**Background**

A firm hires out measuring equipment to schools and field courses. It wants a small solar-powered, four-wheel rover that drives over open ground, stops, and reads air temperature and humidity away from its own warm body. Hirers are often beginners. They lean on it, knock it and pack it in a hurry, and the firm's staff repair it between hires.

**Goals**

- Drive at 0.2 m/s or more, climb a 10 degree slope and turn on the spot on dry ground (friction 0.8).
- Hold the sensor at least 50 mm ahead of the body and 130 mm above the ground, with 5 g to spare for a heavier sensor. The sensor must be covered in transit.
- Carry at least 5 W of solar panel, facing the sky during readings too.
- Run for an hour without sun.
- Let a hand stop all movement while the controller stays on.

**Constraints**

- Packed size: 400 x 300 x 130 mm at most. Mass: 1.5 kg at most.
- Ground clearance: 15 mm or more.
- A hand leaning on the top with 100 N, at either end or halfway along, must do no damage. Nor must a 6 N sideways push on the extended sensor.
- Outdoor use in dry weather, with dust and the odd shower.
- Power comes from the firm's stock of protected 18650 cells (18.5 x 68 mm), changed without tools. Its 5 V chargers have 5.5 x 2.1 mm barrel plugs.
- Volume: 100 a year. This is a middle-priced product: cost matters, but a unit that fails on hire costs more.
- The maker is a small robot builder with printers, a lathe, mills, a router and an electronics bench. Outside suppliers do sheet metal, laser cutting, casting, moulding, plating, springs and rubber.

The designer's answer:

**What the brief asks of each part**

I size at the 1.5 kg limit, which puts 3.7 N on each wheel. On 65 mm wheels, a 10 degree slope asks 1.5 x 9.81 x 0.17 x 0.0325 / 4 = 0.02 N m of each. Turning on the spot is harder. With a 250 mm wheelbase and 232 mm track, 73% of the tyre's grip acts along the wheel: 0.8 x 3.7 x 0.73 x 0.0325 = 0.070 N m. That sets the drive. The 100 N hand sets the top, and the 6 N push sets the arm.

**1. Skid steering, and no turntable for the sensor**

Steering the front wheels would need more joints and still could not turn the rover in its own length. Four driven wheels can, and turning the rover also aims the sensor. The price is tyre scrub.

**2. A roof that slides apart**

Six 110 x 70 panels of 1 W cover the top, so the arm has to come out through them. An arm lying on the panels would shade them and take every knock. Lids hinged at the sides would turn their cells to the ground during a reading. So two rows of three panels slide 38 mm outward each and open 76 mm over a bay 72 mm wide. The cells always face up, and the open roof is 216 mm wide, inside the wheels' 260.

One servo turns a 28-tooth, module 1 pinion between two opposed racks, so the rows move together. The stroke takes 38 / 14 rad = 156 degrees. Stalled, the servo gives 0.30 / 0.014 = 21 N, against about 1 N of friction from two 123 g rows. Only the front rod guides the sliders closely. The rear bores are slots, so the rows cannot jam between two rods.

**3. An arm with two links**

A single link is simpler and could reach as far, but it must slope up from inside the body over the bay's front edge, which stops it from coming lower. A 121 mm post and a 187 mm boom clear that edge, so the sensor's height can change at much the same reach, and the two fold side by side.

- Elbow: (14 g x 190 + 13 g x 94 + 5 g x 200) x 9.81 = 0.05 N m, against 0.18 stalled and 0.06 steady.
- Shoulder: about 0.05 N m in the reading pose, against 0.10 steady and 0.30 stalled. Stretched level, the arm would ask 0.11, and the elbow stops only 24 degrees short of straight; it is the controller that keeps it bent further with the post down.
- Shoulder and elbow have a second bearing opposite the servo, so a side push does not hang on the servo's spline alone. The wrist has none.

Post and boom are nylon (PA12). At the boom's lead window, a 6 N push bends it with 6 x 176 = 1056 N mm over about 44 mm³, or 24 MPa, roughly half the material's strength.

**4. Each wheel drive is a leg outside the wall**

A gearmotor pointing straight through the wall would be simpler, but the wheel would hang on its 3 mm shaft and the gearbox plates. I stand a 12 x 10 mm motor upright in a printed leg and turn the drive through steel mitre gears to a separate axle in two ball bearings, a 683 and, further out, a larger 693. The outer bearing sits inside the wheel, 4.1 mm from the tyre's middle plane. This costs two gears and some milled seats per wheel.

After the gears the motor gives 0.235 N m per ampere above its 0.07 A idle current. That is 0.078 N m at 0.4 A steady, and 0.16 at the drivers' 0.75 A limit. Unloaded at 5 V it turns at 83 rpm, or 0.28 m/s.

**5. A top that bears a hand**

The deck is 4 mm ABS. The bay and the slits for the panel carriers leave a strip on each side, joined to the ends only by necks about 19 mm wide. A rib along the strip's edge would end at the slits, on nothing. A 5 x 10 mm teak bearer therefore runs under each edge, its ends in the shoes of printed braces, which are glued to the feet of the roof's struts at the floor's corners. Alone over 170 mm, the bearer sees 100 x 170 / 4 / 83 = 51 MPa, about half of teak's strength, and sags 2.2 mm.

**6. Power and leads**

- Two cells in parallel hold 2 x 2.5 x 3.7 = 18.5 Wh. They lie under the bay's edges, behind snap arms, and come out through the open roof.
- A power board charges them from sun or socket and makes 5 V. A control board drives motors and servos. Both stand on nylon standoffs, under the deck but for a 10 mm edge in the bay.
- The red rocker in the rear wall cuts wheels and servos. The logic is fed ahead of it.
- Heavy plugs differ in their number of ways by job, so a cell, switch or 5 V plug in another's socket closes no circuit.
- The head's ribbons run inside the boom, then down a groove in the post. The roof's leads hang in a free loop.

**Making 100 a year**

No piece earns a mould at this volume.

- Walls: 1.5 mm ABS, laser-cut and folded hot. Floor and deck: routed ABS sheet.
- Small shaped pieces: PA12 printed in powder. Only faces that need a close fit are milled or reamed.
- Carriers and brackets: 1.52 mm aluminium 5052, laser-cut and bent. Axles, pivot pin and elbow sleeve: turned stainless steel 303.
- Bearers and battens: sawn teak. Sensor cover: printed resin, for its 0.8 mm vents.
- Bought: motors, gears, bearings, servos, tyres, panels, cells, switches and connectors.

**Assembly and service**

1. Cement the walls to the floor. Fit the legs, rear switches, boards, cradle and cell holders while the tub is open.
2. On the bench, build rods, sliders, frames, braces and bearers onto the deck. Add carriers and roof drive, then tape on the panels with the carriers shut.
3. Lower the deck and drive four screws from below.
4. Lower the arm through the bay, screw it down, plug in the last leads and load the cells.
5. Fit the wheels and snap in the hub caps.

For repair, a wheel comes off with its cap and one screw. With the arm folded, five plugs undone and the panels' leads out of their floor clip, the same four floor screws release the whole roof.

**Check against the brief**

The changes asked for below are not yet in the model that follows, and hold up its release.

- Packed size: met, 356 x 260 x 111 mm, or 379 mm long once the axles move out.
- Mass: about 1.26 kg by adding up the pieces, over my first budget of 1.1 but under the limit. To be weighed.
- Speed, slope, turning: speed and slope are met by calculation: the slope takes about a quarter of the steady torque, which leaves some 0.26 m/s against the 0.2 asked. Turning at 1.5 kg leaves only a tenth in hand on steady torque, and almost nothing once the axles move out, if the wheels share the load evenly, with the 0.16 N m peak behind it. It is to be tested with the axles there.
- Sensor: met, 58 mm ahead, its middle 154 mm up, with the 5 g counted in the torques. In transit it lies under the shut roof. Whether the wrist servo right behind it warms the reading is to be tested.
- Solar panel: met, 6 W nominal, always facing up.
- An hour without sun: 9 W at steady motor current gives about 1.5 h after losses. To be tested.
- Clearance: met, 21 mm under the screw heads.
- Hand load: missed at the ends, where the rover tips; otherwise to be tested, above all in the middle of the shut roof, where the panels bridge the 72 mm bay with only their thin carriers under them. Between its ears alone, one carrier would see 50 x 82.5 / 15.4 = 268 MPa at a joint of the panels, over its yield of about 195. What the deck's edge takes off must be worked out first, or the carriers made thicker. On the deck itself, the weakest place is the strip's corner beside a slit, at an estimated 35 MPa against a yield of about 40. A hand on a body corner would also put about 140 N on an outer wheel bearing of size 683, a little over its usual static rating. So the outer bearing is a 693, 8 mm across, which leaves the leg's nose 1.5 mm thick. Being 1 mm wider, it takes 100 x 12.3 / 8.2 = 150 N, against a usual rating of about 180; that of the chosen make is to be checked. The body's ends overhang the wheels, so a hand at the very edge tips the rover from about 1.26 x 9.81 x 125 / 50 = 31 N, until its body touches the ground. The axles must move out to 157 mm from the middle, which raises this to 1.26 x 9.81 x 157 / 18.5 = 105 N, and the roof's frames must make way for the legs there. So small a margin is to be checked on the weighed rover, with the arm out as well as folded. The move makes the rover 2 x (157 + 32.5) = 379 mm long and, with 80% of the grip now along the wheel, takes turning to 0.077 N m a wheel, nearly all the steady torque.
- Side push: to be tested, at the elbow's bearings, the wrist's spline and the tape that holds the sensor plate.
- Dust and showers: to be tested. The roof is not sealed. The floor drains, but the servos are unsealed. The boards must be lacquered, since the open roof lets rain onto them.
- Charge plug: met, by a 5.5 x 2.1 mm, 5 V socket in the rear wall.
- Cell change: no tools needed, but missed with flat cells. The roof must open first, and after the low-voltage cut-off it has no power until the cells have taken some charge. A friction clutch between the roof's servo and pinion must let a hand push the rows apart; its grip, above the 1 N that the rows need and well below the servo's 21 N, is to be found by test. Run to the end where the rows stand, the servo then slips back into step with them. The cells are joined ahead of the fuse, so a reversed one, or a full one beside a flat one, meets only the cells' own protection. Each needs its own fuse, and its holder a guard against reversal.
- Stop switch: it cuts the power to all wheels and servos and leaves the controller on. No joint has a brake, so whether the wheels creep on a slope or the arm sags is to be tested.
- Cost: not costed as a whole.

Two more weak spots stay open. With the post down, only the controller keeps the boom off the rear deck; the yoke needs a stop that ends the elbow's rise 25 degrees past its reading pose. The stowed boom is held by small magnets, which will not hold it upside down: they give 0.2 N, and must give more than 0.05 / 0.154 = 0.32 N. The wheels have no encoders, so distance is not measured, nor does the brief ask for it.

design.py (build123d, millimetres) builds the pieces and their assembly, and ends with product, the parts list, where each made piece names the folder of its shop programs. Its other words: bodies: what moves as one, the first standing still; joins: how the copies of a body hold; joints: a tree, each at 0 in the pose drawn; after: joints that move first; stops: copies that meet at the end of a range; couples: gears, screws, belts and cables; followers: pushed along until they touch; rolls: how it runs on the floor; cables: drawn only; order: each copy with the way it comes from, and how far; show: about six seconds of the product at work; along: threaded on before the wire is fixed; yearly: how many are made in a year; spec: the ratings, loads, sizes and flows of such a product; drives: what moves each axis; tools: tool points with their payload. Part 1 of 4:

FILE: design.py
import functools
import math

from build123d import *


# R-01S solar rover. The front is -y; the rover's right is -x.

# Body
BODY_L, BODY_W, EDGE_R = 351, 176, 3
UNDERSIDE, FLOOR_Z, DECK_Z = 23, 26, 105
WALL, FLOOR_T, DECK_T = 1.5, FLOOR_Z - UNDERSIDE, 4  # grained sheet
SEAM_X = 40  # the band's ends are cemented together here in the rear wall
SPIGOT, SPIGOT_PLAY = 1, 0.15  # floor and deck reach this far into the walls
RIM_Z, WALL_TOP = FLOOR_Z - SPIGOT, DECK_Z - EDGE_R  # the walls are a folded band, with a seam where the floor's bevel and the deck's round begin
CEILING, FRAME_PLAY = DECK_Z - DECK_T, 0.3
BAY_L, BAY_W, BAY_R = 277, 72, 1.6
SLIT_W, SLIT_X = 3.6, 68.5  # ways for the carriers' ears, under the panels
FLOOR_BEVEL, FLOOR_BEVEL_ANGLE = 1.8, 30
POCKET_R, FLOOR_POCKET_DEPTH, DECK_POCKET_DEPTH, BAY_REBATE = 6, 1.5, 2, 9
DECK_POCKETS = [(x, y, 42, 24) for x in (-27, 27) for y in (-151, 151)] + [(x, 0, 30, 160) for x in (-68, 68)]  # x, y, width, length
BATTEN_T, BATTEN_H, BATTEN_Z = 7, 10, 77
SIDE_BATTEN_L, END_BATTEN_L = 228, 157
BATTEN_INSET = WALL + BATTEN_T / 2  # of its middle, from the wall's outside
BEARER_L, BEARER_T, BEARER_H = 180, 5, 10  # under each long edge of the bay
BEARER_X, BEARER_Z = BAY_W / 2 + BAY_REBATE + BEARER_T / 2, CEILING + DECK_POCKET_DEPTH - BEARER_H  # its middle and its underside
DECK_REBATES = [(0, 0, BAY_W + 2 * BAY_REBATE, BAY_L + 2 * BAY_REBATE), (0, 0, 2 * BEARER_X + BEARER_T, BEARER_L + 2 * POCKET_R)]  # round the bay, and the bearers' seats
INSERT_D, INSERT_L = 4, 4
M3_CLEAR, M2_CLEAR, FINE_CLEAR, TAP_CLEAR, TAP_PILOT, FINE_PILOT = 3.4, 2.4, 1.8, 2.4, 1.7, 1.3  # for M3, M2, M1.6, ST2.2 and ST1.7
HEAD_ROOM, CLINCH_HOLE = 4.6, 4.2  # for the head of an M2 or ST2.2 screw; for an M3 self-clinching nut
BRACKET_T = 1.52  # sheet of all brackets, and their inside bend radius
LEAD_IN, SLIP = 0.3, 0.04  # the play across a machined seat that is pushed together by hand

# Legs: x along the body, y up from the axle, z out from the wall
WHEELBASE, WHEEL_D, WHEEL_W = 250, 65, 25
LEG_W, LEG_FOOT_W, LEG_D, LEG_R = 14.6, 12.6, 13.6, 1.5
LEG_TOP, LEG_STEP, LEG_FOOT = 53.5, 12, -5.8
LEG_WALL, LEG_SEAT, COVER_TOP = 1.2, 1.7, 40  # side wall; depth and end of the cover's seat
LEG_SCREWS = [(-4.2, 10.5), (4.2, 10.5)]  # driven from outside, behind the wheel
WINDOW_W, WINDOW_Y, LEAD_Y = 8, (39.5, 51), 43.5  # in the wall, for the leg's hook and the motor's plug
HOOK_NECK, HOOK_LIP, HOOK_T, HOOK_PLAY = 3, 2.3, 2, 0.3  # the play lies between its lip and the backing plate
MOTOR_W, MOTOR_H, GEARBOX_L, CAN_L, SHAFT_D, SHAFT_FLAT, SHAFT_L, BOSS_D, BOSS_H = 12, 10, 9, 15, 3, 2.5, 10, 4, 0.8  # N20 gearmotor
MITRE_M, MITRE_TEETH, MITRE_FACE, MITRE_HUB, MITRE_BACK, MITRE_SCREW = 0.5, 16, 1.8, 6, 7.5, 6.1  # back and set screw: from the cone's apex
SHAFT_BUSH_BORE, SHAFT_BUSH_OD, SHAFT_BUSH_L, SHAFT_BUSH_FLANGE, SHAFT_BUSH_T, SHAFT_BUSH_CH = 3, 4.5, 5, 7.5, 0.75, 0.5  # the bush behind the motor's gear
MOTOR_Y, MOTOR_Z, MOTOR_PLAY = MITRE_BACK + SHAFT_BUSH_L + BOSS_H, 6.8, 0.05  # its front face and its axis
POCKET_W, POCKET_END, POCKET_FLOOR = MOTOR_W + 2 * MOTOR_PLAY, MOTOR_Y + GEARBOX_L + CAN_L + 1, MOTOR_Z + MOTOR_H / 2  # milled
GEAR_ROOM, THRUST_Y, CORNER_RELIEF = MITRE_M * (MITRE_TEETH + 2) / 2 + 0.2, MITRE_BACK + SHAFT_BUSH_T, 2  # the bush's flange bears on a milled face, which sets the mesh
TONGUE_PLAY = 0.1  # between the bush and the cover's milled tongue
TONGUE_TOP = MOTOR_Z - SHAFT_BUSH_OD / 2 - TONGUE_PLAY
MOTOR_PAD, MOTOR_PAD_Y, MOTOR_PAD_SEAT = (6, 13, 1.5), 30, 0.8  # foam in the cover, a third squeezed
BEARING_D, BEARING_W, INNER_RING_D, BEARING_SEAT, BEARING_LAND = 7, 3, 4.3, 7.03, 6.2  # 683, bonded into milled seats
NOSE_BEARING_D, NOSE_BEARING_W, NOSE_BEARING_SEAT = 8, 4, 8.03  # 693, the outer one, which takes most of a hand's load
NOSE_D, NOSE_Z = 11, 26  # carries the bearings inside the wheel
BEARINGS_Z = [MOTOR_Z + MITRE_BACK, NOSE_Z - NOSE_BEARING_W]
AXLE_START, AXLE_END, AXLE_D, AXLE_FLATS, AXLE_FLATS_L, COLLAR_D, COLLAR_L = 10, 36, 5, 3.7, 8, 4.2, 0.6
AXLE_THREAD, AXLE_DRILL = 5, 6.5  # depths of the M2 hole
SET_SCREW_L, NOTCH_Z, NOTCH_W, NOTCH_DEPTH = 2, MOTOR_Z + MITRE_SCREW, 2.1, 0.3  # the gear's set screw stands in it, so that the axle can't pull out
BACKING_W, BACKING_TOP, BACKING_R, BACKING_FOOT, BACKING_HOLE, BACKING_SLOT = 16, 56, 2, 15, 9.5, (15, 35)
BACKING_CORNER = FLOOR_Z - WHEEL_D / 2
FLOOR_SCREW_X = BODY_W / 2 - WALL - BACKING_HOLE

# Wheels: z from the inner face
WHEEL_Z = 15.6
RIM_D, BARREL_T, BEAD_H, BEAD_W = 53, 1.2, 1.2, 1.4
SPOKES, SPOKE_DEPTH, SPOKE_ANGLE = 5, 6, 43  # the angle is that of a window, from the axle's flats
WINDOW_IN, WINDOW_OUT, WINDOW_ANGLE = 8, 23.8, 27
HUB_D, HUB_START, HUB_WEB = 12, 12.4, 2
CAP_D, CAP_H, CAP_SPIGOT, CAP_DEPTH = 9, 1.5, 7, 2
PRONG, PRONG_W, PRONG_L, BARB = (3.2, 4.2), 3, SPOKE_DEPTH, 0.5  # the cap's two snap legs, by their radii; about 7 N pull it off
PRY_NOTCH = (3, 0.6)  # under the cap's edge
SPOKE_SKIN, SPOKE_HOLLOW = 1.2, (11, 23)  # the spokes are hollow behind, between these radii
TYRE_CROWN, SHOULDER_R = 1, 1.6
TYRE_WALL, TYRE_GRIP = 2.2, 0.4  # a 1:10 model car's tyre for 52 mm rims; it drives by this stretch
TREAD_ROWS, TREAD_BLOCKS, TREAD_PITCH, GROOVE_W, GROOVE_DEPTH, GROOVE_SLANT = 7, 32, 3, 0.8, 0.6, 30

# Roof: x is measured from a row's inner edge
TRAVEL = 38
PANEL_L, PANEL_W, PANEL_T, PANEL_R, PANEL_GAP = 110, 70, 3.2, 3, 0.2
BORDER, CELL_T, CELL_COLUMNS, CELL_ROWS, CELL_GAP, CELL_CORNER = 2, 0.3, 19, 8, 0.35, 0.65
STRING_GAPS, STRING_GAP_W = (3, 15), 1.2  # the two wide lines, counted in cells from the front
PADS_X = (53, 59)  # plus and minus solder pads on the back
PANEL_UNDERSIDE, CARRIER_T, CARRIER_X, CARRIER_L = 107.2, BRACKET_T, (4, 44), 262
CARRIER_Z = PANEL_UNDERSIDE - CARRIER_T
CARRIER_WINDOWS = [(y, 32, length) for y, length in ((-91, 52), (-24, 42), (24, 42), (91, 52))]  # y, width, length
EAR_X, EAR_Y, EAR_BOTTOM, EAR_SCREWS, EAR_SCREW_Z = (4, 28), 137.5, 94.5, (8, 24), 98.5
LAP_W, LAP_L, LAP_T, TAPE_T = 7, 324, 0.5, 0.1  # under the right row's inner edge; it closes the seam from below
FINGER_PLATE, FINGER_L, FINGER_W, FINGER_H, FINGER_Z, TIE_AT = 5, 22, 4, 3, 96, 17.5  # carries a row's leads over the racks
ROD_D, ROD_L, ROD_CHAMFER, ROD_Y, ROD_Z = 3.97, 168, 0.5, 146, 94.5  # 5/32 inch bar, h9, which leaves the sliders their play when it is anodised and cold
SLIDER_X, SLIDER_Z, SLIDER_BACK = (3, 41), (-3, 6.1), 6
ROD_BORE, ROD_CLEAR, SLIDER_FLOAT = 4.03, ROD_D + 0.4, 2  # the bore is reamed, the clearance printed
PEG_W, PEG_BOTTOM = 4, -16  # under the rack; works the limit switches
MODULE, PINION_TEETH, PINION_W, BACKLASH = 1, 28, 4, 0.3
PINION_R = MODULE * PINION_TEETH / 2
RACK_START, RACK_TEETH, RACK_BACK, RACK_Z, RACK_WEB = -44, 17, 18.5, (-8.2, -3.4), 18
FRAME_FACE, FRAME_SKIN, CHEEK_Y, CHEEK_BOTTOM = 164.9, 1.4, 139, 73
CHEEK_X, FRAME_SIDE, FRAME_END = SLIDER_X[1] + TRAVEL, BODY_W / 2 - WALL - FRAME_PLAY, BODY_L / 2 - WALL - FRAME_PLAY
DECK_SCREW, DECK_BOSS, DECK_SINK, DRIVER_WAY = (TRAVEL + sum(EAR_SCREWS) / 2, 160.5), 6.4, 1, 7  # the frames' screws lie under the panels, open or shut
DOWEL, DOWEL_D, DOWEL_H, DOWEL_HOLE = (82.5, 152), 4, 1.5, 4.3  # a peg on each cheek locates the frame in the deck
STRUT_W, STRUT_FOOT, STRUT_FOOT_H = 4.5, 8, 8  # from each cheek to the floor, whose screws hold the deck on by them
STRUT = (FRAME_SIDE - STRUT_FOOT / 2, FRAME_END - STRUT_FOOT / 2)
BRACE_D, BRACE_BORE, BRACE_SOLID, POWDER_HOLE = 8, 6, 10, 4  # a tube from each strut's foot to a bearer's end, solid under its shoe
STUB_L, TENON_L, TENON_FLAT, TENON_PLAY = 10, 12, 0.8, 0.3  # on a strut's foot: the brace stands on the stub, and the tenon's flat clocks it
SHOE_L, SHOE_H, SHOE_WALL, BRACE_LEAD_IN = 10, 4, 2, 0.5  # the bearer's end lies in it
BRACE_FOOT, BRACE_HEAD = (*STRUT, FLOOR_Z + 3), (BEARER_X, (BEARER_L - SHOE_L) / 2, BEARER_Z + 1)  # the ends of the left rear brace's axis
BRACE_L = math.dist(BRACE_FOOT, BRACE_HEAD)
ROOF_SCREW_X, ROOF_BRACKET_W, LIP_W, LIP_TOP, LIP_GAP, MESH_SET = 20, 64, 16, 14, 0.5, 0.7  # slots set the pinion between the racks
ROOF_SCREW_Y = FRAME_END - BATTEN_T / 2

# Micro servos of elbow and wrist: z is the output's axis, the ears' underside is z = 0, the longer end lies at -x
SERVO_L, SERVO_W, SERVO_AXIS, SERVO_UP, SERVO_DOWN = 21.4, 11, 5.8, 4.6, 14.2
SERVO_BEVEL, SERVO_BEVEL_LONG, SERVO_BEVEL_SHORT = 2.6, 4.4, 1.5
SERVO_EAR, SERVO_EAR_W, SERVO_EAR_T, SERVO_HOLE = 5, 8, 1.4, 8.5
SERVO_STUB, SERVO_SLOPE = 2, 4.4  # the far ear is a stub, and the lid slopes down to it
COVER_R, IDLER_R, IDLER_X = SERVO_W / 2 - 0.6, 2.8, -SERVO_W / 2 - 0.4  # covers of the output gear and of the gear before it
COLLAR_TOP, SPLINE_D, SPLINE_TOP = 8.8, 4.8, 11.8  # 21-tooth micro spline with an M2 screw
SERVO_LEAD = (-13, -SERVO_W / 2, -8)
HORN_HUB, HORN_TIP, HORN_REACH, HORN_T, HORN_BOTTOM, HORN_TOP, HORN_WEB = 7, 4, 9, 1.5, 9.1, 13.1, 1.5  # the arm is cut short to fit its pocket

# Micro servos of shoulder and roof, in the standard 22.8 x 12.2 case
BASE_L, BASE_W, BASE_AXIS, BASE_UP, BASE_DOWN, BASE_COLLAR = 22.8, 12.2, 6.1, 6.8, 15.9, 10.8
BASE_EARS, BASE_EAR_T, BASE_HOLES = 32.3, 2.5, 27.8
BASE_MID, BASE_LIFT = BASE_AXIS - BASE_L / 2, BASE_COLLAR - COLLAR_TOP
BASE_LEAD = (BASE_AXIS, 0, 4 - BASE_DOWN)
SERVO_SCREWS = [(BASE_MID + s * BASE_HOLES / 2, 0) for s in (-1, 1)]
SERVO_WINDOW, SERVO_SCREW_HOLE = (BASE_L + 0.5, BASE_W + 0.5), 2.2  # in the brackets
CLAMP_T, CLAMP_WALL, CLAMP_BOSS = 5.6, 1.5, 5  # the collar behind a bracket, which takes the ears' screws

# Arm
SHOULDER_Y, SHOULDER_Z = -27.5, 40.5
POST_L, BOOM_L, POST_ANGLE = 121, 187, 5  # the post stands this far forward of upright; the boom is level
POST_WAY = Vector(0, -math.sin(math.radians(POST_ANGLE)), math.cos(math.radians(POST_ANGLE)))
ELBOW_Y, ELBOW_Z = SHOULDER_Y + POST_L * POST_WAY.Y, SHOULDER_Z + POST_L * POST_WAY.Z
WRIST_Y = ELBOW_Y - BOOM_L
SERVO_X = 1.2  # the ears of the elbow and wrist servos
POST_W, POST_T, POST_TOP, POST_R, POST_SEAT = 12, 8, 5.6, 2, 0.4
POST_X = SERVO_X - SERVO_DOWN - POST_T + POST_SEAT
FOOT_D, FOOT_T = 14, 11
LEAD_GROOVE, LEAD_GROOVE_W, LEAD_GROOVE_DEPTH, LEAD_GROOVE_Y, KEEPERS, KEEPER_L = (16, 98), 5, 2.4, -0.5, (30, 58, 86), 4  # the leads lie in the post's side, under three hooks
BOOM_H, BOOM_T, BOOM_R = 10, 7, 1.7
BOOM_X = SERVO_X + HORN_TOP - HORN_T
BOOM_DUCT, BOOM_DUCT_Y = (17, BOOM_L - 17), (-2.5, 2.1)
DUCT_WALL, DUCT_WINDOW, DUCT_SLIT = 1.2, 9, 1.5  # the ribbons go in edgewise through the slit, with their plugs on
YOKE_BACK, YOKE_X, YOKE_WAIST, YOKE_RING, YOKE_WALL, YOKE_PLAY = -10, (-11, 3.5), -5.5, 2.6, 0.85, 0.15  # in the elbow servo's frame
YOKE_EYE_Z, YOKE_EYE_T, YOKE_EYE_R, YOKE_BORE = HORN_TOP - HORN_T + BOOM_T + 0.5, 3.5, 3.8, 4.5  # the elbow's second bearing
YOKE_SCREWS, YOKE_SCREW_Z, YOKE_SINK = (-8, 0.5), 4.5, 1.6  # into the post's back, this far from its outer face
SLEEVE_D, SLEEVE_BORE, SLEEVE_L = 4.4, 2.2, 8.2
SHOULDER_X = POST_X + HORN_T - HORN_TOP - BASE_LIFT
PIN_D, PIN_HEAD, PIN_HEAD_T, PIN_L, PIN_CHAMFER, PIN_HOLE = 5, 8, 1.5, 10, 0.5, 5.1
CLIP_GROOVE, CLIP_GROOVE_W, CLIP_T, CLIP_AT = 4, 0.75, 0.7, BRACKET_T + 0.1  # DIN 6799 ring, size 4
BUSH_D, BUSH_SEAT, BUSH_BORE, BUSH_L, BUSH_FLANGE, BUSH_FLANGE_T = 8, 8.08, 5.1, 6, 10, 1
BUSH_DEPTH = BUSH_L + 0.2
FORK_IN = (SHOULDER_X + BASE_EAR_T + BRACKET_T, POST_X + FOOT_T + BUSH_FLANGE_T + 2)  # inner faces of the cheeks
FORK_Y, FORK_TOP, FORK_EYE_R, FORK_R, FORK_SCREWS = (-13, 23), 10, 7, 3, (-8, 18)  # from the shoulder's axis
FORK_NOTCH = [(3, FORK_EYE_R), (10, -4), (FORK_Y[1], -4), (FORK_Y[1], FORK_EYE_R)]  # in the pin's cheek, to let the leads swing
FORK_HALF, FORK_AXIS = (FORK_IN[1] - FORK_IN[0]) / 2 + BRACKET_T, SHOULDER_Z - FLOOR_Z
PLATE_W, PLATE_H, PLATE_T, PLATE_DROP, PLATE_SEAT = 22, 29.6, 2.4, 7.2, 0.6
SENSOR_W, SENSOR_T, SENSOR_WALL, VENTS, VENT_PITCH, VENT_D = 19.4, 4, 0.9, 8, 2.2, 0.8
SENSOR_BOARD, SENSOR_BOARD_T, SENSOR_LEAD = 15.6, 1, (6.7, -4.5)
STOW_ANGLE = 6  # the stowed boom rises by this, so that the head clears the floor
CRADLE_Y, CRADLE_L, CRADLE_W, CRADLE_WALL, CRADLE_SWITCH_Y, CRADLE_SCREWS = -60, 12, 15, 2.4, 17, (0, 22)
PAD_T, BUMPER_Y, BUMPER_D, BUMPER_H = 2, 56, 12, 8
BOOM_MAGNET, CRADLE_MAGNET, MAGNET_PLAY, MAGNET_SINK = (3, 2), (3, 2), 0.2, 0.5  # the cradle's is sunk under the pad; they hold the stowed boom with 0.2 N, which the elbow servo overcomes

# Lever switches, 13 x 6: the lever lies at +y and is hinged at -x
SWITCH_L, SWITCH_H, SWITCH_T, SWITCH_HOLES = 12.8, 6.5, 5.8, 6.5
LEVER_HINGE, LEVER_L, LEVER_LIFT, LEVER_PRESSED, SWITCH_PRESSED = (-5.4, 5.3), 10.8, 12.5, 9, 6.1
SWITCH_SET = 1  # a switch trips at 6.4 and may be pressed to 5.8, so each sits in slots that give this much either way
LIMIT_X, LIMIT_Y = (TRAVEL + PEG_W) / 2 + SWITCH_PRESSED, 11  # on the roof bracket, from the pinion

CELL_D, CELL_L, HOLDER_L, HOLDER_W, HOLDER_H, HOLDER_FLOOR, CELL_BAY = 18.5, 68, 77, 21, 20, 1.5, 19  # protected 18650
HOLDER_X, HOLDER_Y = 35, 36  # under the bay's edges, so that the cells come out through the open roof
CELL_Z = HOLDER_FLOOR + CELL_D / 2
STRAP_W, STRAP_T, STRAP_SCREW, STRAP_BARB = 9, 1.6, 15.5, 0.7
NTC_D, NTC_L, NTC_ANGLE = 2.4, 6, 3  # the strap's arm holds the bead against the cell, this far above its middle
NTC_AT = (-(CELL_D + NTC_D) / 2 * math.cos(math.radians(NTC_ANGLE)), (STRAP_W + NTC_L) / 2, CELL_Z + (CELL_D + NTC_D) / 2 * math.sin(math.radians(NTC_ANGLE)))
BOARD_T, STANDOFF_H, BOARD_HOLE, BOARD_MARGIN, BOARD_R = 1.2, 10, 3.2, 4, 2
BOARD_Z = FLOOR_Z + STANDOFF_H
CONTROL_BOARD, CONTROL_AT = (84, 54), Pos(53, -58, BOARD_Z) * Rot(0, 0, -90)  # both lie under the deck; only the sockets of the deck's and the arm's leads, and one of the status lead's, stand in the bay
POWER_BOARD, POWER_AT = (54, 74), Pos(-53, -80, BOARD_Z)
# The heavy plugs have two ways for the 5 V link, three for a switch and four for a cell. Their sockets have posts in the outer ways only (B2P, B2P3, B2P4), so that a wrong plug closes no circuit.
CONNECTORS = {"PH2": (2, 2, 5.9, 4.5, 6), "PH3": (3, 2, 7.9, 4.5, 6), "PH4": (4, 2, 9.9, 4.5, 6), "PH5": (5, 2, 11.9, 4.5, 6),
              "VH2": (2, 3.96, 7.9, 8.5, 10), "VH3": (3, 3.96, 11.8, 8.5, 10), "VH4": (4, 3.96, 15.8, 8.5, 10)}  # JST: ways, pitch, length, width, height
PLUG_RISE, PIN_ROW, PIN_HOLES, VH_POSTS = 2.5, 0.55, {"PH": 0.75, "VH": 1.7}, 2
CONTROL_SOCKETS = {"5 V in": ("VH2", -35.5, 3.5, 270), "stop": ("VH3", -33.5, 13.5, 0), "status in": ("PH5", -24, 5, 0), "home": ("PH2", -23, 14, 0),
                   "sensor": ("PH4", -28, -22.5, 0), "wrist": ("PH3", -17.5, -22.5, 0), "elbow": ("PH3", -8, -22.5, 0), "shoulder": ("PH3", 1.5, -22.5, 0),
                   "roof": ("PH3", 11, -22.5, 0), "roof shut": ("PH2", 19.5, -22.5, 0), "roof open": ("PH2", 27, -22.5, 0),
                   "right rear": ("PH2", -37.5, -6, 90), "left rear": ("PH2", -37.5, -14, 90), "right front": ("PH2", 37.5, -14, 90), "left front": ("PH2", 37.5, -6, 90)}  # kind, x, y, turn
POWER_SOCKETS = {"right roof": ("PH2", 22.5, -25, 90), "left roof": ("PH2", 22.5, -17.5, 90), "charge": ("PH2", -10, -32, 0), "thermistor": ("PH2", -18, -20, 90),
                 "right cell": ("VH4", -14, -7, 270), "left cell": ("VH4", 11, -7, 270), "main": ("VH3", -7, 31, 0), "5 V out": ("VH2", 9, 31, 180), "status out": ("PH4", 23, 22, 90)}
PANEL_Z, ROCKERS_X, JACK_X, ROCKER_HOLE, JACK_HOLE = 64, (-53, -3), -28, 20, 8.2  # in the rear wall: main and stop switch, charge socket
CLIP_W, CLIP_L, CLIP_H = 13, 8, 7
LANE_X, LANE_Y, LANE_Z, CROSSING_Y, ROW_CLIP = 60, (8, 102), 29.5, -77, (-17, -116)  # leads run on the floor outside the cells, and cross under the stowed boom
CLIPS = [(x, y, 0) for x in (-LANE_X, LANE_X) for y in LANE_Y] + [(0, CROSSING_Y, 90), (*ROW_CLIP, 0)]  # x, y, turn
FLOOR_POCKETS = [*[(x, y, 74, 32) for x in (-40, 40) for y in (-153, 153)], (46, -118, 44, 28), (-47, -126, 42, 14), (6, -121, 28, 24), (0, -96, 48, 18),
                 (55, -58, 54, 66), (-55, -80, 54, 56), (-9, -56, 30, 24), (-60, -20, 44, 42), (62, -7, 40, 14), (12, -17, 26, 28), (0, 13, 42, 24), (6, 61, 26, 26), (0, 94, 100, 30), (0, 123, 136, 20),
                 *[(s * x, y, w, l) for s in (-1, 1) for x, y, w, l in ((70, 55, 24, 80), (HOLDER_X, HOLDER_Y, 42, 14), (41, 16, 24, 18), (41, 56, 24, 18))]]  # x, y, width, length
DRAIN_D = 3  # in the middle of each pocket but the two at the cell holders' middles

UP = (Align.CENTER, Align.CENTER, Align.MIN)
DOWN = (Align.CENTER, Align.CENTER, Align.MAX)


def block(xs, ys, zs, mode=Mode.ADD):
    """Adds to the part in hand the box between these bounds, or cuts it out."""
    box = Solid.make_box(abs(xs[1] - xs[0]), abs(ys[1] - ys[0]), abs(zs[1] - zs[0]), Plane((min(xs), min(ys), min(zs))))
    add(box, mode=mode)


def both(half):
    return -half, half


def corners(x, y):
    return [(s * x, e * y) for e in (-1, 1) for s in (-1, 1)]


def corner_holes(size):
    return [(sx * (size[0] / 2 - BOARD_MARGIN), sy * (size[1] / 2 - BOARD_MARGIN)) for sx in (-1, 1) for sy in (-1, 1)]


FORK_X, CRADLE_X = sum(FORK_IN) / 2, BOOM_X + BOOM_T / 2
CRADLE_TOP = FORK_AXIS + (SHOULDER_Y + POST_L - CRADLE_Y) * math.tan(math.radians(STOW_ANGLE)) - BOOM_H / 2 / math.cos(math.radians(STOW_ANGLE))  # the stowed boom's underside
MAGNET_AT = (SHOULDER_Y + POST_L - CRADLE_Y) / math.cos(math.radians(STOW_ANGLE)) - BOOM_H / 2 * math.tan(math.radians(STOW_ANGLE))  # along the boom, over the cradle's
STANDOFFS = [tuple((at * Pos(x, y)).position)[:2] for size, at in ((CONTROL_BOARD, CONTROL_AT), (POWER_BOARD, POWER_AT)) for x, y in corner_holes(size)]
BACKING_SCREWS, STRUT_SCREWS, DECK_SCREWS, DOWELS = (corners(*at) for at in ((FLOOR_SCREW_X, WHEELBASE / 2), STRUT, DECK_SCREW, DOWEL))
FORK_BOLTS = [(FORK_X, SHOULDER_Y + y) for y in FORK_SCREWS]
FLOOR_SCREWS = BACKING_SCREWS + STANDOFFS + STRUT_SCREWS + FORK_BOLTS
FLOOR_TAPPERS = [(CRADLE_X, CRADLE_Y + y) for y in CRADLE_SCREWS] + [(x, HOLDER_Y) for x in both(HOLDER_X + STRAP_SCREW)]
DRAINS = [(x, y) for x, y, _, _ in FLOOR_POCKETS if y != HOLDER_Y]

LEGS = {"right front": (-1, -1), "left front": (1, -1), "right rear": (-1, 1), "left rear": (1, 1)}
LEG_PLACES = [Plane((s * BODY_W / 2, e * WHEELBASE / 2, WHEEL_D / 2), x_dir=(0, s, 0), z_dir=(s, 0, 0)).location for s, e in LEGS.values()]
REAR_WALL = Plane((0, BODY_L / 2, PANEL_Z), x_dir=(-1, 0, 0), z_dir=(0, 1, 0)).location


# Body

def body_outline(inset=0):
    with BuildSketch() as outline:
        RectangleRounded(BODY_W - 2 * inset, BODY_L - 2 * inset, EDGE_R - inset)
    return outline.sketch


def pocket_outlines(pockets):
    with BuildSketch() as outlines:
        for x, y, width, length in pockets:
            with Locations((x, y)):
                RectangleRounded(width, length, POCKET_R)
    return outlines.sketch


def leg_window(play=0):
    with BuildSketch() as window:
        with Locations((0, WINDOW_Y[1])):
            RectangleRounded(WINDOW_W + play, WINDOW_Y[1] - WINDOW_Y[0] + play, 1, align=(Align.CENTER, Align.MAX))
    return window.sketch


def wall_openings():
    """Each opening in the walls: its place on the outside, and its outline."""
    with BuildSketch() as leg:
        add(leg_window())
        with Locations(*LEG_SCREWS):
            Circle(M3_CLEAR / 2)  # wide, since each leg takes its place from the floor, by its backing plate
    with BuildSketch() as rear:
        for x, d in [(x, ROCKER_HOLE) for x in ROCKERS_X] + [(JACK_X, JACK_HOLE)]:
            with Locations((-x, 0)):
                Circle(d / 2)
    return [(Pos(0, 0, -RIM_Z) * place, leg.sketch) for place in LEG_PLACES] + [(Pos(0, 0, -RIM_Z) * REAR_WALL, rear.sketch)]


def bay_outline():
    with BuildSketch() as bay:
        Rectangle(BAY_W, BAY_L)
        with Locations(*[(0, y) for y in both((BAY_L - SLIT_W) / 2)]):
            SlotOverall(2 * SLIT_X, SLIT_W)
        fillet([v for v in bay.vertices() if abs(abs(v.X) - BAY_W / 2) < 0.01 and abs(v.Y) < (BAY_L - SLIT_W) / 2], BAY_R)
    return bay.sketch


def make_shell():
    """The four walls, folded from one strip and cemented into the floor's rebate."""
    with BuildPart() as shell:
        extrude(body_outline(), amount=WALL_TOP - RIM_Z)
        extrude(body_outline(WALL), amount=WALL_TOP - RIM_Z, mode=Mode.SUBTRACT)
        for place, outline in wall_openings():
            extrude(outline.moved(place), amount=2 * WALL, both=True, mode=Mode.SUBTRACT)
    return shell.part


def make_deck():
    """Its top is z = 0. It lifts off the walls with the whole roof."""
    with BuildPart() as deck:
        Box(BODY_W, BODY_L, 2 * EDGE_R, align=DOWN)
        fillet(deck.edges() - deck.edges().group_by(Axis.Z)[0], EDGE_R)
        split(bisect_by=Plane.XY.offset(-EDGE_R))
        with BuildSketch(Plane.XY.offset(-DECK_T)):
            add(body_outline(WALL + SPIGOT_PLAY))
        extrude(amount=DECK_T - EDGE_R)
        with BuildSketch(Plane.XY.offset(-DECK_T)):
            add(pocket_outlines(DECK_REBATES + DECK_POCKETS))
            with Locations(*DOWELS):
                Circle(DOWEL_HOLE / 2)
        extrude(amount=DECK_POCKET_DEPTH, mode=Mode.SUBTRACT)
        extrude(bay_outline(), amount=-DECK_T, mode=Mode.SUBTRACT)
        with Locations(*DECK_SCREWS):
            CounterBoreHole(TAP_CLEAR / 2, HEAD_ROOM / 2, DECK_SINK)
    return deck.part


def make_floor():
    """Its top is z = 0."""
    with BuildPart() as floor:
        with BuildSketch(Plane.XY.offset(-SPIGOT)):
            add(body_outline())
        extrude(amount=SPIGOT + FLOOR_BEVEL - FLOOR_T)
        extrude(floor.faces().sort_by(Axis.Z)[0], amount=FLOOR_BEVEL, taper=FLOOR_BEVEL_ANGLE)
        extrude(body_outline(WALL + SPIGOT_PLAY), amount=-SPIGOT)
        extrude(pocket_outlines(FLOOR_POCKETS), amount=-FLOOR_POCKET_DEPTH, mode=Mode.SUBTRACT)
        for d, places in ((M3_CLEAR, FLOOR_SCREWS), (TAP_CLEAR, FLOOR_TAPPERS), (DRAIN_D, DRAINS)):
            with Locations(*places):
                Hole(d / 2)
    return floor.part


def make_side_batten():
    with BuildPart() as batten:
        Box(SIDE_BATTEN_L, BATTEN_T, BATTEN_H)
    return batten.part


def make_deck_bearer():
    """Carries the deck's free edge beside the bay, between the shoes of two braces.."""
    with BuildPart() as bearer:
        Box(BEARER_L, BEARER_T, BEARER_H)
    return bearer.part


BATTEN_HOLES = [(x, 0) for x in both(ROOF_SCREW_X)]  # for the roof drive's screws


def make_end_batten():
    with BuildPart() as batten:
        Box(END_BATTEN_L, BATTEN_T, BATTEN_H)
        with Locations(*BATTEN_HOLES):
            Hole(TAP_CLEAR / 2)
    return batten.part


# Legs and wheels

def leg_outline(inset):
    with BuildSketch() as outline:
        top = COVER_TOP + LEG_WALL
        for width, bottom in ((LEG_W, LEG_STEP), (LEG_FOOT_W, LEG_FOOT)):
            with Locations((0, (top + bottom) / 2)):
                Rectangle(width - 2 * inset, top - bottom - 2 * inset)
    return outline.sketch


def make_leg_housing():
    """Its hook goes through the wall and is slid up behind the backing plate; two screws then hold its foot."""
    with BuildPart() as leg:
        for width, bottom in ((LEG_W, LEG_STEP), (LEG_FOOT_W, LEG_FOOT)):
            with BuildPart() as stage:
                block(both(width / 2), (bottom, LEG_TOP), (0, LEG_D))
                fillet(stage.edges() - stage.edges().group_by(Axis.Z)[0], LEG_R)
        with Locations((0, 0, LEG_D)):
            Cylinder(NOSE_D / 2, NOSE_Z - LEG_D, align=UP)
        with Locations(*[(*at, LEG_D) for at in LEG_SCREWS]):
            Cylinder(2, 2 * LEG_R, align=DOWN)  # seats of the screws' heads
        with BuildSketch(Plane.YZ):  # the hook
            neck, lip, grip = WINDOW_Y[1], WINDOW_Y[1] + HOOK_LIP, -WALL - BRACKET_T - HOOK_PLAY
            Polygon((neck - HOOK_NECK, 0), (neck - HOOK_NECK, grip - HOOK_T), (lip, grip - HOOK_T), (lip, grip - 2 * LEAD_IN), (lip - 1, grip), (neck, grip), (neck, 0), align=None)
        extrude(amount=WINDOW_W / 2 - 1, both=True)
        extrude(leg_outline(LEG_WALL), amount=LEG_SEAT, mode=Mode.SUBTRACT)
        block(both(POCKET_W / 2), (MOTOR_Y, POCKET_END), (0, POCKET_FLOOR), Mode.SUBTRACT)  # motor
        for s in (-1, 1):  # the corners that the cutter can't reach are printed clear of the gearbox
            block((s * (POCKET_W / 2 - CORNER_RELIEF), s * (POCKET_W / 2 + 0.3)), (MOTOR_Y - 0.3, MOTOR_Y + CORNER_RELIEF), (0, POCKET_FLOOR + 0.3), Mode.SUBTRACT)
        block(both(MOTOR_W / 2 - 1.1), (POCKET_END, LEAD_Y + 3.5), (0, POCKET_FLOOR), Mode.SUBTRACT)  # its terminals and lead
        block(both(SHAFT_BUSH_OD / 2), (0, MOTOR_Y), (0, MOTOR_Z + SHAFT_BUSH_OD / 2), Mode.SUBTRACT)  # the bush
        block(both(GEAR_ROOM + 0.4), (0, THRUST_Y), (0, MOTOR_Z + GEAR_ROOM), Mode.SUBTRACT)  # the motor's gear
        Cylinder(GEAR_ROOM, MOTOR_Z + GEAR_ROOM + 0.3, align=UP, mode=Mode.SUBTRACT)  # the axle's gear
        with BuildSketch(Plane.XZ):
            r, nose, land, inner, outer = BEARING_SEAT / 2, NOSE_BEARING_SEAT / 2, BEARING_LAND / 2, BEARINGS_Z[0] + BEARING_W, BEARINGS_Z[1]
            Polygon((0, 0), (r + 0.3, 0), (r + 0.3, BEARINGS_Z[0] - 0.6), (r, BEARINGS_Z[0]), (r, inner), (land, inner), (land, outer), (nose, outer),
                    (nose, NOSE_Z - LEAD_IN), (nose + LEAD_IN, NOSE_Z), (0, NOSE_Z), align=None)
        revolve(axis=Axis.Z, mode=Mode.SUBTRACT)
        with Locations(Location((0, 0, NOTCH_Z), (90, 0, 0))):
            Cylinder(M2_CLEAR / 2, NOSE_D, align=UP, mode=Mode.SUBTRACT)  # way of the set screw and its key, and a drain
        with Locations(*LEG_SCREWS):
            Hole(TAP_CLEAR / 2)
    return leg.part


def make_leg_cover():
    """Lies between leg and wall."""
    with BuildPart() as cover:
        extrude(leg_outline(LEG_WALL + 0.2), amount=LEG_SEAT)
        block(both(SHAFT_BUSH_OD / 2 - 0.2), (THRUST_Y + 0.3, MITRE_BACK + SHAFT_BUSH_L - 0.3), (0, TONGUE_TOP))
        with Locations((0, MOTOR_PAD_Y, MOTOR_PAD_SEAT)):
            Box(MOTOR_PAD[0] + 1, MOTOR_PAD[1] + 1, LEG_SEAT, align=UP, mode=Mode.SUBTRACT)
        with BuildSketch():
            with Locations(*[(x + math.copysign(1, x), y) for x, y in LEG_SCREWS]):
                SlotCenterToCenter(2, TAP_CLEAR)
        extrude(amount=LEG_SEAT, mode=Mode.SUBTRACT)
    return cover.part


def backing_windows():
    """The upper one is wider than the wall's, so that the lead meets no metal edge; the lower one saves weight."""
    with BuildSketch() as windows:
        add(leg_window(1))
        with Locations((0, sum(BACKING_SLOT) / 2)):
            SlotOverall(BACKING_SLOT[1] - BACKING_SLOT[0], WINDOW_W + 1, rotation=90)
    return windows.sketch


def make_backing_plate():
    """z = 0 lies on the wall's inside, y = 0 at the axle.."""
    with BuildPart() as plate:
        with BuildSketch(Plane.YZ):
            with BuildLine():
                FilletPolyline((BACKING_TOP, 0), (BACKING_CORNER, 0), (BACKING_CORNER, -BACKING_FOOT), radius=2 * BRACKET_T)
                offset(amount=BRACKET_T, side=Side.LEFT)
            make_face()
        extrude(amount=BACKING_W / 2, both=True)
        fillet(plate.edges().filter_by(Axis.Z).group_by(Axis.Y)[-1], BACKING_R)
        extrude(backing_windows(), amount=-BRACKET_T, mode=Mode.SUBTRACT)
        with Locations(*LEG_SCREWS):
            Hole(TAP_PILOT / 2)
        with Locations(Location((0, BACKING_CORNER, -BACKING_HOLE), (90, 0, 0))):
            Hole(CLINCH_HOLE / 2, 2 * BRACKET_T)
    return plate.part


def make_axle():
    r, big = SHAFT_D / 2, AXLE_D / 2
    with BuildPart() as axle:
        with BuildSketch(Plane.XZ):
            Polygon((0, AXLE_START), (r - LEAD_IN, AXLE_START), (r, AXLE_START + LEAD_IN), (r, NOSE_Z), (COLLAR_D / 2, NOSE_Z), (COLLAR_D / 2, NOSE_Z + COLLAR_L),
                    (big, NOSE_Z + COLLAR_L + big - COLLAR_D / 2), (big, AXLE_END - LEAD_IN), (big - LEAD_IN, AXLE_END), (1, AXLE_END), (1, AXLE_END - AXLE_THREAD),
                    (0.8, AXLE_END - AXLE_THREAD), (0.8, AXLE_END - AXLE_DRILL), (0, AXLE_END - AXLE_DRILL - 0.5), align=None)
        revolve(axis=Axis.Z)
        block(both(big), (SHAFT_FLAT - r, big), (AXLE_START, BEARINGS_Z[0]), Mode.SUBTRACT)  # drives from the gear
        block(both(big), (SHAFT_FLAT - r - NOTCH_DEPTH, big), (NOTCH_Z - NOTCH_W / 2, NOTCH_Z + NOTCH_W / 2), Mode.SUBTRACT)
        for s in (-1, 1):
            block(both(big), (s * AXLE_FLATS / 2, s * big), (AXLE_END - AXLE_FLATS_L, AXLE_END), Mode.SUBTRACT)  # drive the wheel
    return axle.part


def rim_window():
    half = math.radians(WINDOW_ANGLE)
    nose_r = WINDOW_IN * math.sin(half) / (1 - math.sin(half))
    with BuildSketch() as window:
        Polygon((0, 0), (2 * WINDOW_OUT, -2 * WINDOW_OUT * math.tan(half)), (2 * WINDOW_OUT, 2 * WINDOW_OUT * math.tan(half)), align=None)
        Circle(WINDOW_OUT, mode=Mode.INTERSECT)
        fillet(window.vertices().sort_by(Axis.X)[0], nose_r)
        fillet([window.vertices().sort_by(Axis.Y)[k] for k in (0, -1)], 1.4)
    return window.sketch


def axle_socket():
    """The axle's end as the rim takes it."""
    with BuildSketch() as section:
        Circle((AXLE_D + SLIP) / 2)
        Rectangle(2 * AXLE_D, AXLE_FLATS + SLIP, mode=Mode.INTERSECT)
    return section.sketch


def make_rim():
    r, web, seat = RIM_D / 2, WHEEL_W - SPOKE_DEPTH, AXLE_END - WHEEL_Z
    with BuildPart() as rim:
        Cylinder(r, WHEEL_W, align=UP)
        with BuildSketch(Plane.XY.offset(WHEEL_W)):
            with PolarLocations(0, SPOKES, start_angle=SPOKE_ANGLE):
                add(rim_window())
        extrude(amount=-WHEEL_W, mode=Mode.SUBTRACT)
        fillet(rim.faces().sort_by(Axis.Z)[-1].edges(), 0.8)
        Cylinder(r - BARREL_T, web, align=UP, mode=Mode.SUBTRACT)
        with BuildSketch(Plane.XY.offset(web)):
            half = math.radians(180 / SPOKES - WINDOW_ANGLE)
            side = [(x, x * math.tan(half) - SPOKE_SKIN) for x in SPOKE_HOLLOW]
            with PolarLocations(0, SPOKES, start_angle=SPOKE_ANGLE + 180 / SPOKES):
                Polygon(*[(x, -y) for x, y in side], *side[::-1], align=None)
        extrude(amount=SPOKE_DEPTH - SPOKE_SKIN, mode=Mode.SUBTRACT)
        with BuildSketch(Plane.XZ):  # two beads keep the tyre's side walls apart
            for z, way in ((TYRE_WALL, 1), (WHEEL_W - TYRE_WALL, -1)):
                Polygon(*[(r - 0.5, z), (r + BEAD_H, z), (r + BEAD_H, z + way * 0.8), (r - 0.5, z + way * (BEAD_W + 1))][::way], align=None)
        revolve(axis=Axis.Z)
        with Locations((0, 0, HUB_START)):
            Cylinder(HUB_D / 2, web - HUB_START, align=UP)
        with BuildSketch(Plane.XY.offset(HUB_START)):
            add(axle_socket())
        extrude(amount=seat - HUB_START, mode=Mode.SUBTRACT)
        chamfer(rim.faces().filter_by(Plane.XY).filter_by_position(Axis.Z, HUB_START - 0.1, HUB_START + 0.1)[0].inner_wires()[0].edges(), LEAD_IN)
        with Locations(*[(v.X, v.Y, seat) for v in axle_socket().vertices() if abs(v.Y) > 1]):
            Cylinder(0.5, seat, align=DOWN, mode=Mode.SUBTRACT)  # the corners that the cutter can't reach are printed clear
        with Locations((0, 0, WHEEL_W)):
            CounterBoreHole(M2_CLEAR / 2, CAP_SPIGOT / 2, WHEEL_W - seat - HUB_WEB)
        for s in (-1, 1):  # a way and a catch for each of the cap's legs
            ledge = WHEEL_W - PRONG_L
            block(both(PRONG_W / 2 + 0.2), (s * (PRONG[0] - BARB + 0.1), s * (PRONG[1] + 0.1)), (ledge - 3, WHEEL_W), Mode.SUBTRACT)
            block(both(PRONG_W / 2 + 0.2), (s * PRONG[1], s * (HUB_D / 2 + 0.1)), (ledge - 3, ledge), Mode.SUBTRACT)
    return rim.part


def make_hub_cap():
    """Snaps over the wheel screw. The barbs' backs slope at 45 degrees, so that a fingernail in the notch lifts it off."""
    (inner, outer), ledge = PRONG, 0.1 - PRONG_L
    with BuildPart() as cap:
        Cylinder(CAP_D / 2, CAP_H, align=UP)
        fillet(cap.edges().group_by(Axis.Z)[-1], 0.6)
        block((CAP_SPIGOT / 2 - 0.2, CAP_D), both(PRY_NOTCH[0] / 2), (0, PRY_NOTCH[1]), Mode.SUBTRACT)
        with BuildSketch():  # the spigot, open round the screw's head
            Circle(CAP_SPIGOT / 2 - 0.2)
            Circle(CAP_SPIGOT / 2 - 1.2, mode=Mode.SUBTRACT)
            Rectangle(PRONG_W + 1, CAP_D, mode=Mode.SUBTRACT)
        extrude(amount=-CAP_DEPTH)
        with BuildSketch(Plane.YZ):  # the legs
            Polygon((inner, 0), (inner, ledge - 2.2), (outer - 0.1, ledge - 2.2), (outer + BARB, ledge - BARB - 0.3), (outer + BARB, ledge - BARB), (outer, ledge), (outer, 0), align=None)
            mirror(about=Plane.YZ)
        extrude(amount=PRONG_W / 2, both=True)
    return cap.part

def make_tyre():
    r, seat, half = WHEEL_D / 2, RIM_D / 2 - TYRE_GRIP, WHEEL_W / 2

    def tread(z):
        return r - TYRE_CROWN * (z / half) ** 2
    rows = [(row - TREAD_ROWS // 2) * TREAD_PITCH for row in range(TREAD_ROWS)]
    with BuildPart() as tyre:
        with BuildSketch(Plane.XZ) as section:
            with BuildLine():
                Polyline((tread(half), half), (seat, half), (seat, -half), (tread(half), -half))
                ThreePointArc((tread(half), -half), (r, 0), (tread(half), half))
            make_face()
            fillet(section.vertices().group_by(Axis.X)[-1], SHOULDER_R)
            with Locations((seat, 0)):
                RectangleRounded(2 * (r - seat - TYRE_CROWN - TYRE_WALL), WHEEL_W - 2 * TYRE_WALL, 1, mode=Mode.SUBTRACT)
            with Locations(*[(tread(z), z) for z in [rows[0] - TREAD_PITCH / 2] + [row + TREAD_PITCH / 2 for row in rows]]):
                Rectangle(2 * GROOVE_DEPTH, GROOVE_W, mode=Mode.SUBTRACT)
        revolve(axis=Axis.Z)
        with Locations(*[Rot(0, 0, (k + row % 2 / 2 + 0.25) * 360 / TREAD_BLOCKS) * Pos(tread(z), 0, z) * Rot(0, -math.degrees(2 * TYRE_CROWN * z / half ** 2), 0) * Rot(GROOVE_SLANT, 0, 0)
                         for row, z in enumerate(rows) for k in range(TREAD_BLOCKS)]):
            Box(2 * GROOVE_DEPTH - 0.2, GROOVE_W, TREAD_PITCH + 0.2, mode=Mode.SUBTRACT)
    return tyre.part



def carrier_plan(length):
    """The carrier from above, with its ears running out to this length."""
    with BuildSketch() as plan:
        with Locations((sum(CARRIER_X) / 2, 0)):
            RectangleRounded(CARRIER_X[1] - CARRIER_X[0], CARRIER_L, 1.5)
            for y, wide, long in CARRIER_WINDOWS:
                with Locations((0, y)):
                    RectangleRounded(wide, long, 5, mode=Mode.SUBTRACT)
        with Locations((sum(EAR_X) / 2, 0)):
            for y in both((length + CARRIER_L) / 4 - 1):
                with Locations((0, y)):
                    Rectangle(EAR_X[1] - EAR_X[0], (length - CARRIER_L) / 2 + 2)
    return plan.sketch


def make_carrier():
    drop = EAR_BOTTOM - CARRIER_Z
    with BuildPart() as carrier:
        with BuildSketch(Plane.YZ):
            with BuildLine():
                FilletPolyline((-EAR_Y, drop), (-EAR_Y, CARRIER_T), (EAR_Y, CARRIER_T), (EAR_Y, drop), radius=2 * CARRIER_T)
                offset(amount=CARRIER_T, side=Side.RIGHT)
            make_face()
        extrude(amount=PANEL_W)
        extrude(carrier_plan(2 * EAR_Y + 2), amount=20, both=True, mode=Mode.INTERSECT)
        with Locations(*[Location((x, 0, EAR_SCREW_Z - CARRIER_Z), (90, 0, 0)) for x in EAR_SCREWS]):
            Hole(TAP_PILOT / 2)
    return carrier.part


def make_lap_strip():
    with BuildPart() as strip:
        with BuildSketch():
            RectangleRounded(LAP_W, LAP_L, 2)
        extrude(amount=LAP_T)
    return strip.part


def make_lead_finger():
    """Backs a front ear and takes its screws; the row's leads are tied to it and hang from its end."""
    with BuildPart() as finger:
        block(both((EAR_X[1] - EAR_X[0]) / 2), (0, FINGER_PLATE), (-FINGER_H / 2, ROD_Z + SLIDER_Z[1] - FINGER_Z))
        block(both(FINGER_W / 2), (0, FINGER_L), both(FINGER_H / 2))
        fillet(finger.edges().filter_by(Axis.X).group_by(Axis.Y)[-1], 1)
        with Locations(*[Location((x - sum(EAR_X) / 2, 0, EAR_SCREW_Z - FINGER_Z), (90, 0, 0)) for x in EAR_SCREWS]):
            Hole(TAP_PILOT / 2)
    return finger.part


def brace_place(side):
    """A rear brace's frame: its origin lies in a strut's foot, z runs up the brace, and y points downward."""
    foot, head = (Vector(side * x, y, z) for x, y, z in (BRACE_FOOT, BRACE_HEAD))
    return Plane(foot, x_dir=(head - foot).cross(Vector(0, 0, 1)), z_dir=head - foot).location


def tenon_section(play=0):
    with BuildSketch() as section:
        Circle((BRACE_BORE - play) / 2)
        with Locations((0, TENON_FLAT + play / 2)):
            Rectangle(BRACE_BORE, BRACE_BORE, mode=Mode.INTERSECT)
    return section.sketch


def make_left_brace():
    """Props a bearer's end from the floor's corner, at the left rear and the right front. The shoe's end and outer wall take its thrust.."""
    half, end, lip = BEARER_T / 2 + FRAME_PLAY, BEARER_L / 2 + FRAME_PLAY, BEARER_Z + SHOE_H
    with BuildPart() as shoe:  # shoe and room lie as in the rover
        block([BEARER_X + x for x in both(half + SHOE_WALL)], (BEARER_L / 2 - SHOE_L, end + SHOE_WALL), (BEARER_Z - SHOE_WALL, lip))
    with BuildPart() as room:
        block([BEARER_X + x for x in both(half)], (0, end), (BEARER_Z, lip - BRACE_LEAD_IN))
        extrude(room.faces().sort_by(Axis.Z)[-1], amount=SHOE_H, taper=-45)
    with BuildPart() as brace:
        with BuildSketch(Plane.XY.offset(STUB_L)):
            Circle(BRACE_D / 2)
        extrude(amount=BRACE_L - STUB_L)
        with BuildSketch(Plane.XY.offset(STUB_L)):
            add(tenon_section())
        extrude(amount=TENON_L, mode=Mode.SUBTRACT)
        with Locations((0, 0, BRACE_L - BRACE_SOLID)):
            Cylinder(BRACE_BORE / 2, BRACE_L - BRACE_SOLID - STUB_L - TENON_L, align=DOWN, mode=Mode.SUBTRACT)
        with Locations(*[Location((0, 0, z), (-90, 0, 0)) for z in (STUB_L + TENON_L + POWDER_HOLE, BRACE_L - BRACE_SOLID - POWDER_HOLE)]):
            Cylinder(POWDER_HOLE / 2, BRACE_D, align=UP, mode=Mode.SUBTRACT)  # to blow the powder out, and to drain
        with Locations(brace_place(1).inverse()):
            add(shoe.part)
            add(room.part, mode=Mode.SUBTRACT)
    return brace.part


def make_right_brace():
    """At the right rear and the left front.."""
    with BuildPart() as brace:
        add(make_left_brace())
        mirror(about=Plane.YZ, mode=Mode.REPLACE)
    return brace.part


def make_rail_frame():
    """Drawn as the rear one, with its origin on the rod. It is screwed under the deck, and its two struts stand on the floor; their feet carry the braces."""
    face, end, seat, top, bottom, floor = FRAME_FACE - ROD_Y, FRAME_END - ROD_Y, BATTEN_Z + BATTEN_H - ROD_Z, CEILING - ROD_Z, CHEEK_BOTTOM - ROD_Z, FLOOR_Z - ROD_Z
    with BuildPart() as stub:
        Cylinder(BRACE_D / 2, STUB_L, align=UP)
        extrude(tenon_section(TENON_PLAY), amount=STUB_L + TENON_L)
        chamfer(stub.edges().group_by(Axis.Z)[-1], BRACE_LEAD_IN)
    with BuildPart() as frame:
        block(both(FRAME_SIDE), (face, end), (seat, top))  # beam
        block(both(ROOF_SCREW_X - 3), (face + FRAME_SKIN, end), (seat + FRAME_SKIN, top - FRAME_SKIN), Mode.SUBTRACT)
        block(both(SLIDER_X[0]), (-4, face), (SLIDER_Z[0], top))  # middle stay, the stop of the shut roof
        for s in (-1, 1):
            block((s * (ROOF_SCREW_X + 3), s * CHEEK_X), (face + FRAME_SKIN, end), (seat + FRAME_SKIN, top), Mode.SUBTRACT)
            block((s * CHEEK_X, s * FRAME_SIDE), (CHEEK_Y - ROD_Y, end), (bottom, top))  # cheek, the stop of the open roof
            block((s * (CHEEK_X + FRAME_SKIN), s * FRAME_SIDE), (CHEEK_Y - ROD_Y + FRAME_SKIN, end - STRUT_W), (bottom + FRAME_SKIN, -4), Mode.SUBTRACT)
            block((s * (CHEEK_X + FRAME_SKIN), s * FRAME_SIDE), (4, end - STRUT_W), (-4, top - FRAME_SKIN), Mode.SUBTRACT)
            block((s * (FRAME_SIDE - STRUT_W), s * FRAME_SIDE), (end - STRUT_W, end), (floor, bottom))
            block((s * (FRAME_SIDE - STRUT_FOOT), s * FRAME_SIDE), (end - STRUT_FOOT, end), (floor, floor + STRUT_FOOT_H))
            with Locations(Pos(0, -ROD_Y, -ROD_Z) * brace_place(s)):
                add(stub.part)
            x, y = s * DECK_SCREW[0], DECK_SCREW[1] - ROD_Y
            block((x - DECK_BOSS / 2, x + DECK_BOSS / 2), (y - DECK_BOSS / 2, face), (RACK_Z[1] + 1, top))
            with Locations(*[(s * (TRAVEL + at), face, EAR_SCREW_Z - ROD_Z - DRIVER_WAY / 2) for at in EAR_SCREWS]):
                Box(DRIVER_WAY, 4 * FRAME_SKIN, 2 * DRIVER_WAY, align=UP, mode=Mode.SUBTRACT)  # ways for the driver to the ears' screws
            with Locations((s * DOWEL[0], DOWEL[1] - ROD_Y, top)):
                Cone(DOWEL_D / 2, DOWEL_D / 2 - LEAD_IN, DOWEL_H, align=UP)
            with Locations((x, y, top)):
                Hole(TAP_PILOT / 2, 12)
            with Locations(Location((s * STRUT[0], STRUT[1] - ROD_Y, floor), (180, 0, 0))):
                CounterSinkHole(INSERT_D / 2, INSERT_D / 2 + LEAD_IN, INSERT_L + 2, 90)
        with BuildSketch(Plane.XY.offset(floor)):
            with Locations((0, -ROD_Y)):
                RectangleRounded(2 * FRAME_SIDE, 2 * FRAME_END, EDGE_R - WALL)
        extrude(amount=DECK_Z, mode=Mode.INTERSECT)
        with Locations(*[Location((x, 0, 0), (0, 90, 0)) for x in (FRAME_SIDE, SLIDER_X[0], -CHEEK_X)]):  # the rod goes in from one side, and is bedded in epoxy
            CounterSinkHole(ROD_CLEAR / 2, ROD_CLEAR / 2 + LEAD_IN, 8, 90)
        with Locations(*[(x, ROOF_SCREW_Y - ROD_Y, seat) for x in both(ROOF_SCREW_X)]):
            Cylinder(TAP_PILOT / 2, 10, align=UP, mode=Mode.SUBTRACT)
    return frame.part


def make_guide_rod():
    with BuildPart() as rod:
        Cylinder(ROD_D / 2, ROD_L)
        chamfer(rod.edges().filter_by(GeomType.CIRCLE), ROD_CHAMFER)
    return rod.part


@functools.cache
def slider_block():
    """Runs on the rod, which is its x axis; an ear is screwed to either side, from the other."""
    half = ROD_Y - EAR_Y
    with BuildPart() as slider:
        block(SLIDER_X, both(half), SLIDER_Z)
        with Locations(Location((SLIDER_X[1], 0, 0), (0, 90, 0)), Location((SLIDER_X[0], 0, 0), (0, -90, 0))):
            CounterSinkHole(ROD_BORE / 2, ROD_BORE / 2 + LEAD_IN, SLIDER_X[1], 90)
        with Locations(*[Location((x, 0, EAR_SCREW_Z - ROD_Z), (90, 0, 0)) for x in EAR_SCREWS]):
            Hole(TAP_CLEAR / 2)
    return slider.part


def make_plain_slider():
    with BuildPart() as slider:
        add(slider_block())
        with BuildSketch(Plane.YZ):  # the bore is a slot: the front rod alone guides the row, so that it cannot cock and jam
            SlotCenterToCenter(SLIDER_FLOAT, ROD_CLEAR)
        extrude(amount=SLIDER_X[1], mode=Mode.SUBTRACT)
        with Locations(*[Location((sum(SLIDER_X) - x, 0, EAR_SCREW_Z - ROD_Z), (90, 0, 0)) for x in EAR_SCREWS]):
            Hole(TAP_CLEAR / 2)  # for the other row, whose ear lies at the other end
        split(bisect_by=Plane.XZ.offset(-SLIDER_BACK))  # only one side takes an ear
    return slider.part


def make_rack_slider():
    pitch, flank = math.pi * MODULE, math.tan(math.radians(20))
    root, tip = -PINION_R - 1.25 * MODULE, -PINION_R + MODULE
    with BuildPart() as slider:
        add(slider_block())
        block((RACK_WEB, SLIDER_X[1]), (root, -4), RACK_Z)
        block((RACK_WEB, SLIDER_X[1]), (EAR_Y - ROD_Y + 0.5, -4), (RACK_Z[1], SLIDER_Z[0] + 0.5))
        with BuildSketch(Plane.XY.offset(RACK_Z[0])):
            with Locations((RACK_START, -RACK_BACK)):
                Rectangle(SLIDER_X[1] - RACK_START, RACK_BACK + root, align=(Align.MIN, Align.MIN))
            half = pitch / 4 - BACKLASH / 4
            with Locations(*[((k - 1.5) * pitch - TRAVEL, 0) for k in range(RACK_TEETH)]):
                Polygon((-half - 1.25 * MODULE * flank, root), (half + 1.25 * MODULE * flank, root), (half - MODULE * flank, tip), (MODULE * flank - half, tip), align=None)
        extrude(amount=RACK_Z[1] - RACK_Z[0])
        block((-(TRAVEL + PEG_W) / 2, (PEG_W - TRAVEL) / 2), (-RACK_BACK, root), (PEG_BOTTOM, RACK_Z[0]))
    return slider.part


def involute(module, teeth, backlash):
    """Radius and half angle at five heights of a 20 degree tooth, from its root to its tip."""
    pitch, pressure = module * teeth / 2, math.radians(20)
    base = pitch * math.cos(pressure)

    def half(r):
        roll = math.acos(min(base / r, 1))
        return (math.pi * module - backlash) / 4 / pitch + math.tan(pressure) - pressure - math.tan(roll) + roll
    return [(pitch + h * module, half(pitch + h * module)) for h in (-1.25, -0.7, 0, 0.5, 1)]


def horn_outline(play=0):
    with BuildSketch() as outline:
        slope = math.asin((HORN_HUB - HORN_TIP) / 2 / HORN_REACH)
        hub, tip = HORN_HUB / 2 + play, HORN_TIP / 2 + play
        a, b = Vector(hub * math.sin(slope), hub * math.cos(slope)), Vector(HORN_REACH + tip * math.sin(slope), tip * math.cos(slope))
        with BuildLine():
            Line(a, b)
            ThreePointArc(b, (HORN_REACH + tip, 0), (b.X, -b.Y))
            Line((b.X, -b.Y), (a.X, -a.Y))
            ThreePointArc((a.X, -a.Y), (-hub, 0), a)
        make_face()
    return outline.sketch


def horn_pocket():
    return horn_outline(SLIP / 2)
